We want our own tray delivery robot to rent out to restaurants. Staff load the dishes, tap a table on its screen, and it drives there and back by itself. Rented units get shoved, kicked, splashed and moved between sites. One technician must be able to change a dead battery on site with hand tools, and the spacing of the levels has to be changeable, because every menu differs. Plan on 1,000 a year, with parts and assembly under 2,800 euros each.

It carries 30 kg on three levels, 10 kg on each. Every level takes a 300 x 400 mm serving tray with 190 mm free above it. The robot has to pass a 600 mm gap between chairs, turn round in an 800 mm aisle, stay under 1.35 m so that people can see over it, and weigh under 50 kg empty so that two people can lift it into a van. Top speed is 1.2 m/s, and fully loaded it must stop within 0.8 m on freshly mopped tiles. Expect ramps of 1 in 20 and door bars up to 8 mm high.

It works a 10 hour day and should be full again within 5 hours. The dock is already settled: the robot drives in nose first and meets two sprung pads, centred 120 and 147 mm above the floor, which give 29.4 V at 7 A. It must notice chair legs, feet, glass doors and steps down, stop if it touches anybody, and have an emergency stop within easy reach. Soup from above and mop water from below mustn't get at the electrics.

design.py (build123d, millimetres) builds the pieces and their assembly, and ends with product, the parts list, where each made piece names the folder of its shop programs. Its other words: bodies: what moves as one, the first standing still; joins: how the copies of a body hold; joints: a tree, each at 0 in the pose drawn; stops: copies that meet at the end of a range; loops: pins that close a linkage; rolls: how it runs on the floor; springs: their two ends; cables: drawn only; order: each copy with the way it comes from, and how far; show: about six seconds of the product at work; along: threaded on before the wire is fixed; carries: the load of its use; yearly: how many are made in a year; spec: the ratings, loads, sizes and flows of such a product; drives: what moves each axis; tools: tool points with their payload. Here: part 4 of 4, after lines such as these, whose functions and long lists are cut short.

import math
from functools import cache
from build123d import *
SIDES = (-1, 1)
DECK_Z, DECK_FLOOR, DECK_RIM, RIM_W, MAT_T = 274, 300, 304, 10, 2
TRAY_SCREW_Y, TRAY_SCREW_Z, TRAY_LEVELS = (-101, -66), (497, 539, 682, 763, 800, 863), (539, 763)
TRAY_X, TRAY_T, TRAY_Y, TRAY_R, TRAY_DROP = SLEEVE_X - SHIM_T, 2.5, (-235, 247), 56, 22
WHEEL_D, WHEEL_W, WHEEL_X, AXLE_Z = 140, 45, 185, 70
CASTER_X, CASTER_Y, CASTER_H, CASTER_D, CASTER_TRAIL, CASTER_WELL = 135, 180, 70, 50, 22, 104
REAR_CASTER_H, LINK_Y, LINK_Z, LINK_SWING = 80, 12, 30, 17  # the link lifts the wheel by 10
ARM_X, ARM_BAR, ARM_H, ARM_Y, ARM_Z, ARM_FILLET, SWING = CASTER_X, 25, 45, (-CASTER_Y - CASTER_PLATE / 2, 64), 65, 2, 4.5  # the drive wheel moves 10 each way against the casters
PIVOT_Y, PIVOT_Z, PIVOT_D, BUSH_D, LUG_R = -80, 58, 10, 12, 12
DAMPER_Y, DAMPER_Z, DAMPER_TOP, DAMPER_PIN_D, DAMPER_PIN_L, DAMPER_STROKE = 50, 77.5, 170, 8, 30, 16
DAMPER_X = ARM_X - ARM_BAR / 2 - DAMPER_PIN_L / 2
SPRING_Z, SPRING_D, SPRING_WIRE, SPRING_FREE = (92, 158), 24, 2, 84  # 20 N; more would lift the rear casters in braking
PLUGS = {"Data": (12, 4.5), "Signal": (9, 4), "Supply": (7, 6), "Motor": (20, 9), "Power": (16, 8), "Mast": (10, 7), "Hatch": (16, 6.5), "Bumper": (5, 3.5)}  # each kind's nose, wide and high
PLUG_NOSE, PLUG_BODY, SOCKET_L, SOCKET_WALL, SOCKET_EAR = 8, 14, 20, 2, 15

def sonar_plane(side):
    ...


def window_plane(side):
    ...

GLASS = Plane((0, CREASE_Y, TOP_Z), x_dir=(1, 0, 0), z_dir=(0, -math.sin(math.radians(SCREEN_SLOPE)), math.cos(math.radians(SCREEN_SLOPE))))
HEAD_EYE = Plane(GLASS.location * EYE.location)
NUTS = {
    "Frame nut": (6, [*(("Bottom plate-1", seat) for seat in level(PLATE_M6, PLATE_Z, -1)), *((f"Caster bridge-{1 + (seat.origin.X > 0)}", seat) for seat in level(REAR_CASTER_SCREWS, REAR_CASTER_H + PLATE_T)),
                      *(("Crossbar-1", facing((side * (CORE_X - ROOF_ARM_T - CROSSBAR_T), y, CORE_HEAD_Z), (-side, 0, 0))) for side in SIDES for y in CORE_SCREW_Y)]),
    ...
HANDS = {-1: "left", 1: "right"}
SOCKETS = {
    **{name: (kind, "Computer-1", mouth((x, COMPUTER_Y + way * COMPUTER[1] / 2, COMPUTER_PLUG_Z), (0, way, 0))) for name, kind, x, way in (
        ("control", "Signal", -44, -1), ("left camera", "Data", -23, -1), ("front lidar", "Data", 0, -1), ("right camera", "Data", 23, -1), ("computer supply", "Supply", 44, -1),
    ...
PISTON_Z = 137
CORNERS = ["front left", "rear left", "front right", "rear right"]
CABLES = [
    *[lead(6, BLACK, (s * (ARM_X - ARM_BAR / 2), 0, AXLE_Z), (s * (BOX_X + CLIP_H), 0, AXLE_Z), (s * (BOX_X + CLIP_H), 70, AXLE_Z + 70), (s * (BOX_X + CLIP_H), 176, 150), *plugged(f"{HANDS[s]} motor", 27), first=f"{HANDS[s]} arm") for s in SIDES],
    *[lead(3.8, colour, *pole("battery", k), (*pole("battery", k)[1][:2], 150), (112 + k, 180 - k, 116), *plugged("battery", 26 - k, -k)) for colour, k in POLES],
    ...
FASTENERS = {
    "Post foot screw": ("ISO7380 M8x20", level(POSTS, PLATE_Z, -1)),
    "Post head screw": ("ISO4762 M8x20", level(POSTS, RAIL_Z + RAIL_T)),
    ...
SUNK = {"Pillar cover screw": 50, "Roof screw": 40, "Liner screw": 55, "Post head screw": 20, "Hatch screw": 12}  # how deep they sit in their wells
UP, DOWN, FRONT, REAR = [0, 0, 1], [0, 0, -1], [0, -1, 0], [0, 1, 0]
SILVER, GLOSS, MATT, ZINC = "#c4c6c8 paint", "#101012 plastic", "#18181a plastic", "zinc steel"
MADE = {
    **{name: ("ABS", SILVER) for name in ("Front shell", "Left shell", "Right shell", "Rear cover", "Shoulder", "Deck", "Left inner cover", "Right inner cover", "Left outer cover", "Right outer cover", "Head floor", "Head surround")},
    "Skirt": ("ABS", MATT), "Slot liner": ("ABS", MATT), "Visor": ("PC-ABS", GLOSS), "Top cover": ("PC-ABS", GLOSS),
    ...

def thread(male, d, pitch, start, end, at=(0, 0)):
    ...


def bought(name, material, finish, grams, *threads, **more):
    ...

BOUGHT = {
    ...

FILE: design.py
    "Main switch": bought("snap-in rocker switch 21 x 15, 24 V 10 A", "PA6", MATT, 5), "Charging socket": {"bought": "JACK 5.5x2.1"}, "Socket nut": {"bought": "ISO4035 M8x1"},
    **{name: {"bought": size} for name, (size, seats) in FASTENERS.items()},
    **{name: {"bought": FASTENERS[name][0], "finish": finish} for name, finish in (("Shoulder screw", "blackened steel"), ("Deck screw", "blackened steel"), ("Rail screw", "blackened steel"))},
    "Tray screw": bought("socket cap screw M5 x 16 with captive washer, ISO 10644", "stainless steel 304", "stainless steel", 4.3, thread(True, 5, 0.8, 0, -15)),
}


def named(name, *numbers):
    return [f"{name}-{n}" for n in numbers]


def put(names, way=UP, travel=60):
    return {"put": [f"{names}-1"] if isinstance(names, str) else names, "from": list(way), "travel": travel}


def drive_in(name, *numbers):
    """Screws of one name, all or those numbered, each along its own axis."""
    size, seats = FASTENERS[name]
    steps = {}
    for n in numbers or range(1, len(seats) + 1):
        steps.setdefault(tuple(round(v, 5) for v in seats[n - 1].z_dir), []).append(f"{name}-{n}")
    return [put(names, way, float(size.split("x")[1]) + 2 + SUNK.get(name, 0)) for way, names in steps.items()]


def group(name, first, *steps, way=UP, travel=300):
    """Built aside on its first piece, then brought to its place."""
    return [{"group": name, "steps": [{"put": [first]}, *steps]}, put([f"@{name}"], way, travel)]


def bracket_steps(pair, inward):
    """A shell's two brackets; the pairs count front, left, right."""
    return [put(named("Shell bracket", 2 * pair + 1, 2 * pair + 2), inward, 30), *drive_in("Shell screw", *range(4 * pair + 1, 4 * pair + 5))]


def drive_unit(n, side):
    out, inward = [side, 0, 0], [-side, 0, 0]
    motor = [f"Hub motor stator-{n}", f"Hub motor rotor-{n}", f"Tyre-{n}", *named("Hub bearing", 2 * n - 1, 2 * n)]
    return [*group(f"{HANDS[side]} drive", f"Swing arm-{n}", put([f"Pivot bush-{2 * n - 1}"], [-1, 0, 0], 15), put([f"Pivot bush-{2 * n}"], [1, 0, 0], 15), put(motor, DOWN, 40), put([f"Axle cap-{n}"], DOWN, 30), *drive_in("Cap screw", 2 * n - 1, 2 * n),
                   put([f"Caster seat-{n}"], DOWN, 20), *drive_in("Seat screw", 2 * n - 1, 2 * n), put([f"Caster {part}-{n}" for part in ("plate", "fork", "wheel")], DOWN, 40), *drive_in("Caster screw", *range(4 * n - 3, 4 * n + 1)),
                   *group(f"{HANDS[side]} clevis", f"Clevis-{n}", put(named("Clevis dowel", 2 * n - 1, 2 * n), DOWN, 12), way=DOWN, travel=50), put([f"Pivot bolt-{n}"], out, 60), put([f"Pivot nut-{n}"], inward, 16)),
            put([f"Damper body-{n}", f"Damper rod-{n}", f"Damper spring-{n}"], UP, 140), put([f"Damper bolt-{n}"], inward, 48), put([f"Damper bolt-{n + 2}"], out, 48), put([f"Damper nut-{n}"], inward, 14),
            *group(f"{HANDS[side]} stop", f"Stop bracket-{n}", put([f"Buffer-{n + 2}"], DOWN, 10), way=REAR, travel=50)]


def rear_caster(n, side):
    caster = put([f"Sprung caster {part}-{n}" for part in ("plate", "fork", "link", "wheel")], DOWN, 60)
    return group(f"{HANDS[side]} rear caster", f"Caster bridge-{n}", *clinch(f"Caster bridge-{n}"), caster, *drive_in("Caster screw", *range(4 * n + 5, 4 * n + 9)))


def sensor_steps(n, side):
    normal, pair = window_plane(side).z_dir, (2 * n - 1, 2 * n)
    return [*group(f"lidar {n}", f"Lidar bracket-{n}", put([f"Lidar-{n}"]), *drive_in("Lidar screw", *pair), travel=40),
            *group(f"camera {n}", f"Camera bracket-{n}", put([f"Depth camera-{n}"], normal, 20), *drive_in("Camera screw", *pair), travel=40)]


def pillar_steps(n, side):
    hand = HANDS[side].title()
    return group(f"{hand} pillar cover", f"{hand} inner cover-1", put(named("Spacer sleeve", *range(12 * n - 11, 12 * n + 1)), [side, 0, 0], 10), way=[-side, 0, 0], travel=70)


def clinch(host):
    """Presses all of a piece's nuts in."""
    steps = {}
    for name, (d, seats) in NUTS.items():
        for k, (own, seat) in enumerate(seats, 1):
            if own == host:
                steps.setdefault(tuple(round(v) for v in seat.z_dir), []).append(f"{name}-{k}")
    return [put(names, way, 6) for way, names in steps.items()]


PLUG_OF = {name: f"{kind} plug-{k}" for kind in PLUGS for k, name in enumerate((name for name, socket in SOCKETS.items() if socket[0] == kind), 1)}


def plug_in(*hosts):
    return [put([PLUG_OF[name]], at.z_dir, PLUG_NOSE + 2) for name, (kind, host, at) in SOCKETS.items() if host in hosts]


SCREEN = group(
    "screen", "Visor-1", {"put": ["Head window-1"], "path": [list(HEAD_EYE.z_dir * -10), list(GLASS.z_dir * -50)]},
    *group("floor camera", "Eye bracket-1", put(["Depth camera-3"], HEAD_EYE.z_dir, 20), *drive_in("Camera screw", 5, 6), way=-GLASS.z_dir, travel=40), *drive_in("Eye bracket screw"),
    put("Screen gasket", -GLASS.z_dir), put("Touchscreen", -GLASS.z_dir), *drive_in("Screen screw"), *plug_in("Touchscreen-1"), put(named("Screen stay", 1, 2), -GLASS.z_dir), *drive_in("Visor screw"), travel=200)

# Mast, deck and head are built aside, and come off again as one by the four post head screws
*MAST, MAST_ON = group(
    "mast", "Mast beam-1", put(named("Mast rail", 1, 2), REAR, 20), put(named("Mast stub", 1, 2), FRONT, 20), put(named("Pillar core", 1, 2), UP, 20),
    *clinch("Pillar core-1"), *clinch("Pillar core-2"), put(named("Cable clip", 3, 4), [-1, 0, 0], 40), put(named("Cable clip", 5, 6), [1, 0, 0], 40),
    *group("deck plate", "Deck plate-1", put(named("Riser grommet", 1, 2), UP, 10), way=DOWN, travel=30), *drive_in("Rail screw"),
    put("Deck", UP, 760), *drive_in("Deck screw"),
    *pillar_steps(1, -1), *pillar_steps(2, 1), put("Head floor", UP, 80), put(["Left roof arm-1", "Right roof arm-1"], UP, 160),
    *group("crossbar", "Crossbar-1", *clinch("Crossbar-1"), put(named("Standoff", *range(9, 13)), DOWN, 15), put("Head board"), *drive_in("Board screw", *range(9, 13)), travel=160), *drive_in("Crossbar screw"), *drive_in("Head floor screw"),
    put("Left outer cover", [-1, 0, 0]), put("Right outer cover", [1, 0, 0]), *drive_in("Pillar cover screw"),
    put("Head surround", UP, 200), put(named("Antenna", 1, 2), travel=10), *SCREEN, *drive_in("Stay screw"),
    *group("roof", "Top cover-1", put("Stop button", UP, 70), put("Stop button nut", DOWN), travel=80), *drive_in("Roof screw"), travel=40)

ORDER = [
    *MAST, {"put": ["Bottom plate-1"]}, *clinch("Bottom plate-1"),
    put(named("Tower", 1, 2)), *drive_in("Tower screw"), put(named("Buffer", 1, 2), travel=15),
    *drive_unit(1, -1), *drive_unit(2, 1), *drive_in("Clevis screw"), *drive_in("Stop bracket screw"),
    put("Battery pad"), *group("battery box", "Battery box-1", *(put([f"Cable clip-{n}"], [side, 0, 0], 25) for n, side in enumerate(SIDES, 1)), way=REAR, travel=260),
    *rear_caster(1, -1), *rear_caster(2, 1), *drive_in("Bridge screw"), put("Bumper socket", travel=10), put("Battery", REAR, 260),
    *(step for n, way in enumerate(SIDES, 1) for step in group(f"lid {n}", f"Battery lid-{n}", put([f"Battery cushion-{n}"], [0, -way, 0], 10), way=[0, way, 0], travel=30)), *drive_in("Battery box screw"),
    put(named("Hatch bracket", 1, 2)), *drive_in("Hatch bracket screw"),
    put(named("Post", 1, 2, 3, 4)), *drive_in("Post foot screw"),
    *group("electronics", "Shelf-1", *clinch("Shelf-1"), put(named("Shelf grommet", 1, 2, 3, 4), UP, 10), put(named("Standoff", *range(1, 9)), DOWN, 15), put("Servo driver", DOWN), *drive_in("Driver screw"),
           put(["Power board-1", "Control board-1", "Computer-1", "Data socket-1", "Mast socket-1"]), *drive_in("Board screw", *range(1, 9)),
           *sensor_steps(1, -1), *sensor_steps(2, 1), *drive_in("Unit screw"), *plug_in("Computer-1"), travel=140), *drive_in("Shelf screw"), *plug_in("Servo driver-1"),
    *group("left side", "Left shell-1", *bracket_steps(1, [1, 0, 0]), way=[-1, 0, 0], travel=120),
    *group("right side", "Right shell-1", *bracket_steps(2, [-1, 0, 0]), way=[1, 0, 0], travel=120),
    *group("front", "Front shell-1", put(named("Charging contact", 1, 2), FRONT, 15), *drive_in("Contact screw"), put(named("Ring terminal", 1, 2), REAR, 15), *drive_in("Terminal screw"),
           *(put([f"Sonar-{n}"], sonar_plane(side).z_dir, 45) for n, side in enumerate(SIDES, 1)),
           put(named("Dock receiver", 1, 2), REAR, 12), *group("light strip", "Light diffuser-1", put("LED tape", DOWN, 12), way=FRONT, travel=70), *bracket_steps(0, REAR),
           *group("shoulder", "Shoulder-1", *(put([f"Camera window-{n}"], -window_plane(side).z_dir, 10) for n, side in enumerate(SIDES, 1)), way=REAR, travel=120), way=FRONT, travel=140),
    *drive_in("Bracket screw"),
    *group("skirt", "Skirt-1", put("Bumper switch", FRONT, 100), put("Bumper", FRONT, 190), way=DOWN, travel=80), *drive_in("Skirt screw"),
    put("Slot liner"), *drive_in("Liner screw"), *drive_in("Shoulder screw"),
    MAST_ON, *drive_in("Post head screw"), put(named("Deck cap", 1, 2, 3, 4), travel=10), *plug_in("Data socket-1", "Mast socket-1", "Battery-1"),
    {"put": [PLUG_OF["bumper"]], "path": [[PLUG_NOSE + 2, 0, 0], [0, 0, 20], [0, 50, 0]]},
    *group("rear", "Rear cover-1", put(["Main switch-1", "Charging socket-1", "Lidar window-1"], REAR, 35), put("Socket nut", FRONT, 15), put(["Fan-1", "Speaker-1", "Speaker-2", "Hatch socket-1"], FRONT, 20),
           *drive_in("Fan screw"), *drive_in("Speaker screw"), *drive_in("Hatch socket screw"), *plug_in("Hatch socket-1"), way=REAR, travel=80), *drive_in("Hatch screw"),
    put("Mat", UP, 8), put(named("Tray", 1, 2), FRONT, 420), put(named("Tray shim", 1, 2, 3, 4), UP, 20), *drive_in("Tray screw"),
]

BODIES, JOINTS, STOPS, LOOPS, SPRINGS, DRIVES, ROLLING = {"frame": ["Bottom plate-1"]}, [], [], [], [], [], []
for n, side in enumerate(SIDES, 1):
    hand, x, pair = HANDS[side], side * DAMPER_X, (2 * n - 1, 2 * n)
    BODIES[f"{hand} arm"] = [f"Swing arm-{n}", f"Axle cap-{n}", f"Hub motor stator-{n}", f"Damper bolt-{n}", *named("Pivot bush", *pair), *named("Cap screw", *pair),
                             f"Caster seat-{n}", f"Caster plate-{n}", *named("Seat screw", *pair), *named("Caster screw", *range(4 * n - 3, 4 * n + 1))]
    BODIES[f"{hand} wheel"] = [f"Hub motor rotor-{n}", f"Tyre-{n}", *named("Hub bearing", *pair)]
    BODIES[f"{hand} damper"], BODIES[f"{hand} rod"] = [f"Damper body-{n}"], [f"Damper rod-{n}"]
    JOINTS += [
        {"name": f"{hand} suspension", "type": "hinge", "on": "frame", "moves": f"{hand} arm", "at": [side * ARM_X, PIVOT_Y, PIVOT_Z], "axis": [1, 0, 0], "range": [-SWING, SWING]},
        {"name": f"{hand} drive", "type": "hinge", "on": f"{hand} arm", "moves": f"{hand} wheel", "at": [side * WHEEL_X, 0, AXLE_Z], "axis": [1, 0, 0]},
        {"name": f"{hand} damper eye", "type": "hinge", "on": "frame", "moves": f"{hand} damper", "at": [x, DAMPER_Y, DAMPER_TOP], "axis": [1, 0, 0]},
        {"name": f"{hand} damper stroke", "type": "slide", "on": f"{hand} damper", "moves": f"{hand} rod", "at": [x, DAMPER_Y, PISTON_Z], "axis": UP, "range": [-DAMPER_STROKE, DAMPER_STROKE]},
    ]
    STOPS += [{"joint": f"{hand} suspension", "at": way * SWING, "between": [f"Swing arm-{n}", f"Buffer-{n + 1 + way}"]} for way in SIDES]
    LOOPS.append({"between": [f"{hand} rod", f"{hand} arm"], "at": [x, DAMPER_Y, DAMPER_Z], "axis": [1, 0, 0]})
    SPRINGS.append({"copy": f"Damper spring-{n}", "from": [f"{hand} rod", [x, DAMPER_Y, SPRING_Z[0]]], "to": [f"{hand} damper", [x, DAMPER_Y, SPRING_Z[1]]]})
    DRIVES.append({"joint": f"{hand} drive", "by": [f"Hub motor stator-{n}", f"Hub motor rotor-{n}"], "rated": 5, "peak": 9, "speed": 982})
    ROLLING.append([f"{hand} drive", f"Tyre-{n}"])
for n, side in enumerate(SIDES, 1):
    front, rear, x = f"front {HANDS[side]}", f"rear {HANDS[side]}", side * CASTER_X
    BODIES[f"{front} fork"], BODIES[f"{front} caster wheel"] = [f"Caster fork-{n}"], [f"Caster wheel-{n}"]
    BODIES[f"{rear} fork"], BODIES[f"{rear} link"], BODIES[f"{rear} caster wheel"] = ([f"Sprung caster {part}-{n}"] for part in ("fork", "link", "wheel"))
    JOINTS += [
        {"name": f"{front} swivel", "type": "hinge", "on": f"{HANDS[side]} arm", "moves": f"{front} fork", "at": [x, -CASTER_Y, CASTER_H - 10], "axis": UP},
        {"name": f"{front} caster", "type": "hinge", "on": f"{front} fork", "moves": f"{front} caster wheel", "at": [x, -CASTER_Y - CASTER_TRAIL, CASTER_D / 2], "axis": [1, 0, 0]},
        {"name": f"{rear} swivel", "type": "hinge", "on": "frame", "moves": f"{rear} fork", "at": [x, CASTER_Y, REAR_CASTER_H - 10], "axis": UP},
        {"name": f"{rear} spring", "type": "hinge", "on": f"{rear} fork", "moves": f"{rear} link", "at": [x, CASTER_Y + LINK_Y, LINK_Z], "axis": [-1, 0, 0], "range": [0, LINK_SWING],
         "holds_by": [f"Sprung caster link-{n}", f"Sprung caster fork-{n}"]},
        {"name": f"{rear} caster", "type": "hinge", "on": f"{rear} link", "moves": f"{rear} caster wheel", "at": [x, CASTER_Y - CASTER_TRAIL, CASTER_D / 2], "axis": [1, 0, 0]},
    ]
    ROLLING += [[f"{front} caster", f"Caster wheel-{n}"], [f"{rear} caster", f"Sprung caster wheel-{n}"]]

LEVELS = [("Mat-1", DECK_FLOOR + MAT_T), *((f"Tray-{n}", z - TRAY_DROP + TRAY_T) for n, z in enumerate(TRAY_LEVELS, 1))]

product = {
    "name": "Restaurant tray delivery robot",
    "yearly": 1000,
    "pieces": {**{name: {"folder": name.lower().replace(" ", "_"), "material": material, "finish": finish} for name, (material, finish) in MADE.items()}, **BOUGHT},
    "bodies": BODIES,
    "joins": [
        *([f"Pivot bush-{k}", f"Swing arm-{(k + 1) // 2}", "press"] for k in range(1, 5)),
        *([f"{name}-{n}", "Mast beam-1", "weld"] for name in ("Mast rail", "Mast stub", "Pillar core") for n in (1, 2)),
        *([f"Clevis dowel-{k}", f"Clevis-{(k + 1) // 2}", "press"] for k in range(1, 5)),
        *([f"{name}-{k}", host, "press"] for name, (d, seats) in NUTS.items() for k, (host, seat) in enumerate(seats, 1)),  # clinched, as are the standoffs
        *([f"Standoff-{k}", "Shelf-1" if k < 9 else "Crossbar-1", "press"] for k in range(1, 13)),
        *([f"Spacer sleeve-{k}", "Left inner cover-1" if k < 13 else "Right inner cover-1", "press"] for k in range(1, 25)),
        *([f"{name}-{n}", host, how] for n in (1, 2) for name, host, how in (("Camera window", "Shoulder-1", "glue"), ("Sonar", "Front shell-1", "snap"), ("Dock receiver", "Front shell-1", "glue"), ("Antenna", "Head surround-1", "glue"))),
        *([f"Shelf grommet-{k}", "Shelf-1", "snap"] for k in range(1, 5)), *([f"Deck cap-{k}", "Deck-1", "snap"] for k in range(1, 5)), *([f"Riser grommet-{k}", "Deck plate-1", "snap"] for k in (1, 2)),
        *([f"Cable clip-{k}", host, "glue"] for k, host in enumerate(("Battery box-1", "Battery box-1", "Pillar core-1", "Pillar core-1", "Pillar core-2", "Pillar core-2"), 1)),
        *([PLUG_OF[name], host, "snap"] for name, (kind, host, at) in SOCKETS.items()), ["Bumper socket-1", "Bottom plate-1", "glue"],
        *([f"Battery cushion-{n}", f"Battery lid-{n}", "glue"] for n in (1, 2)),
        ["Light diffuser-1", "Front shell-1", "glue"], ["LED tape-1", "Light diffuser-1", "glue"], ["Bumper switch-1", "Skirt-1", "glue"], ["Bumper-1", "Skirt-1", "glue"],
        ["Shoulder-1", "Front shell-1", "glue"], ["Head window-1", "Visor-1", "glue"], ["Lidar window-1", "Rear cover-1", "glue"],
        ["Battery pad-1", "Bottom plate-1", "glue"], ["Screen gasket-1", "Visor-1", "glue"], ["Main switch-1", "Rear cover-1", "snap"], ["Mat-1", "Deck-1", "rests"],
    ],
    "joints": JOINTS,
    "stops": STOPS,
    "loops": LOOPS,
    "springs": SPRINGS,
    "drives": DRIVES,
    "rolls": {"along": FRONT, "wheels": ROLLING},
    "tools": [{"on": copy, "at": [0, 0, z], "payload_kg": 10} for copy, z in LEVELS],
    "carries": [{"on": [copy], "newtons": 98} for copy in ("Deck-1", "Tray-1", "Tray-2")],
    "cables": CABLES,
    "order": ORDER,
    "show": [
        {"move": {"roll": -300}, "seconds": 1.5},
        {"move": {"roll": -200, **{f"{corner} swivel": 180 for corner in CORNERS}}, "seconds": 0.8},
        {"move": {"roll": 200}, "seconds": 1.2},
        {"move": {"roll": 400, "rear left spring": 15, "rear right spring": 15}, "seconds": 0.5},
        {"move": {"roll": 900, "rear left spring": 0, "rear right spring": 0}, "seconds": 1.5},
        {"light": True, "seconds": 0.8},
    ],
    "spec": {"size": [478, 541, 1188], "grams": 39000, "volts": 24, "watts": 50, "run_hours": 10},
}
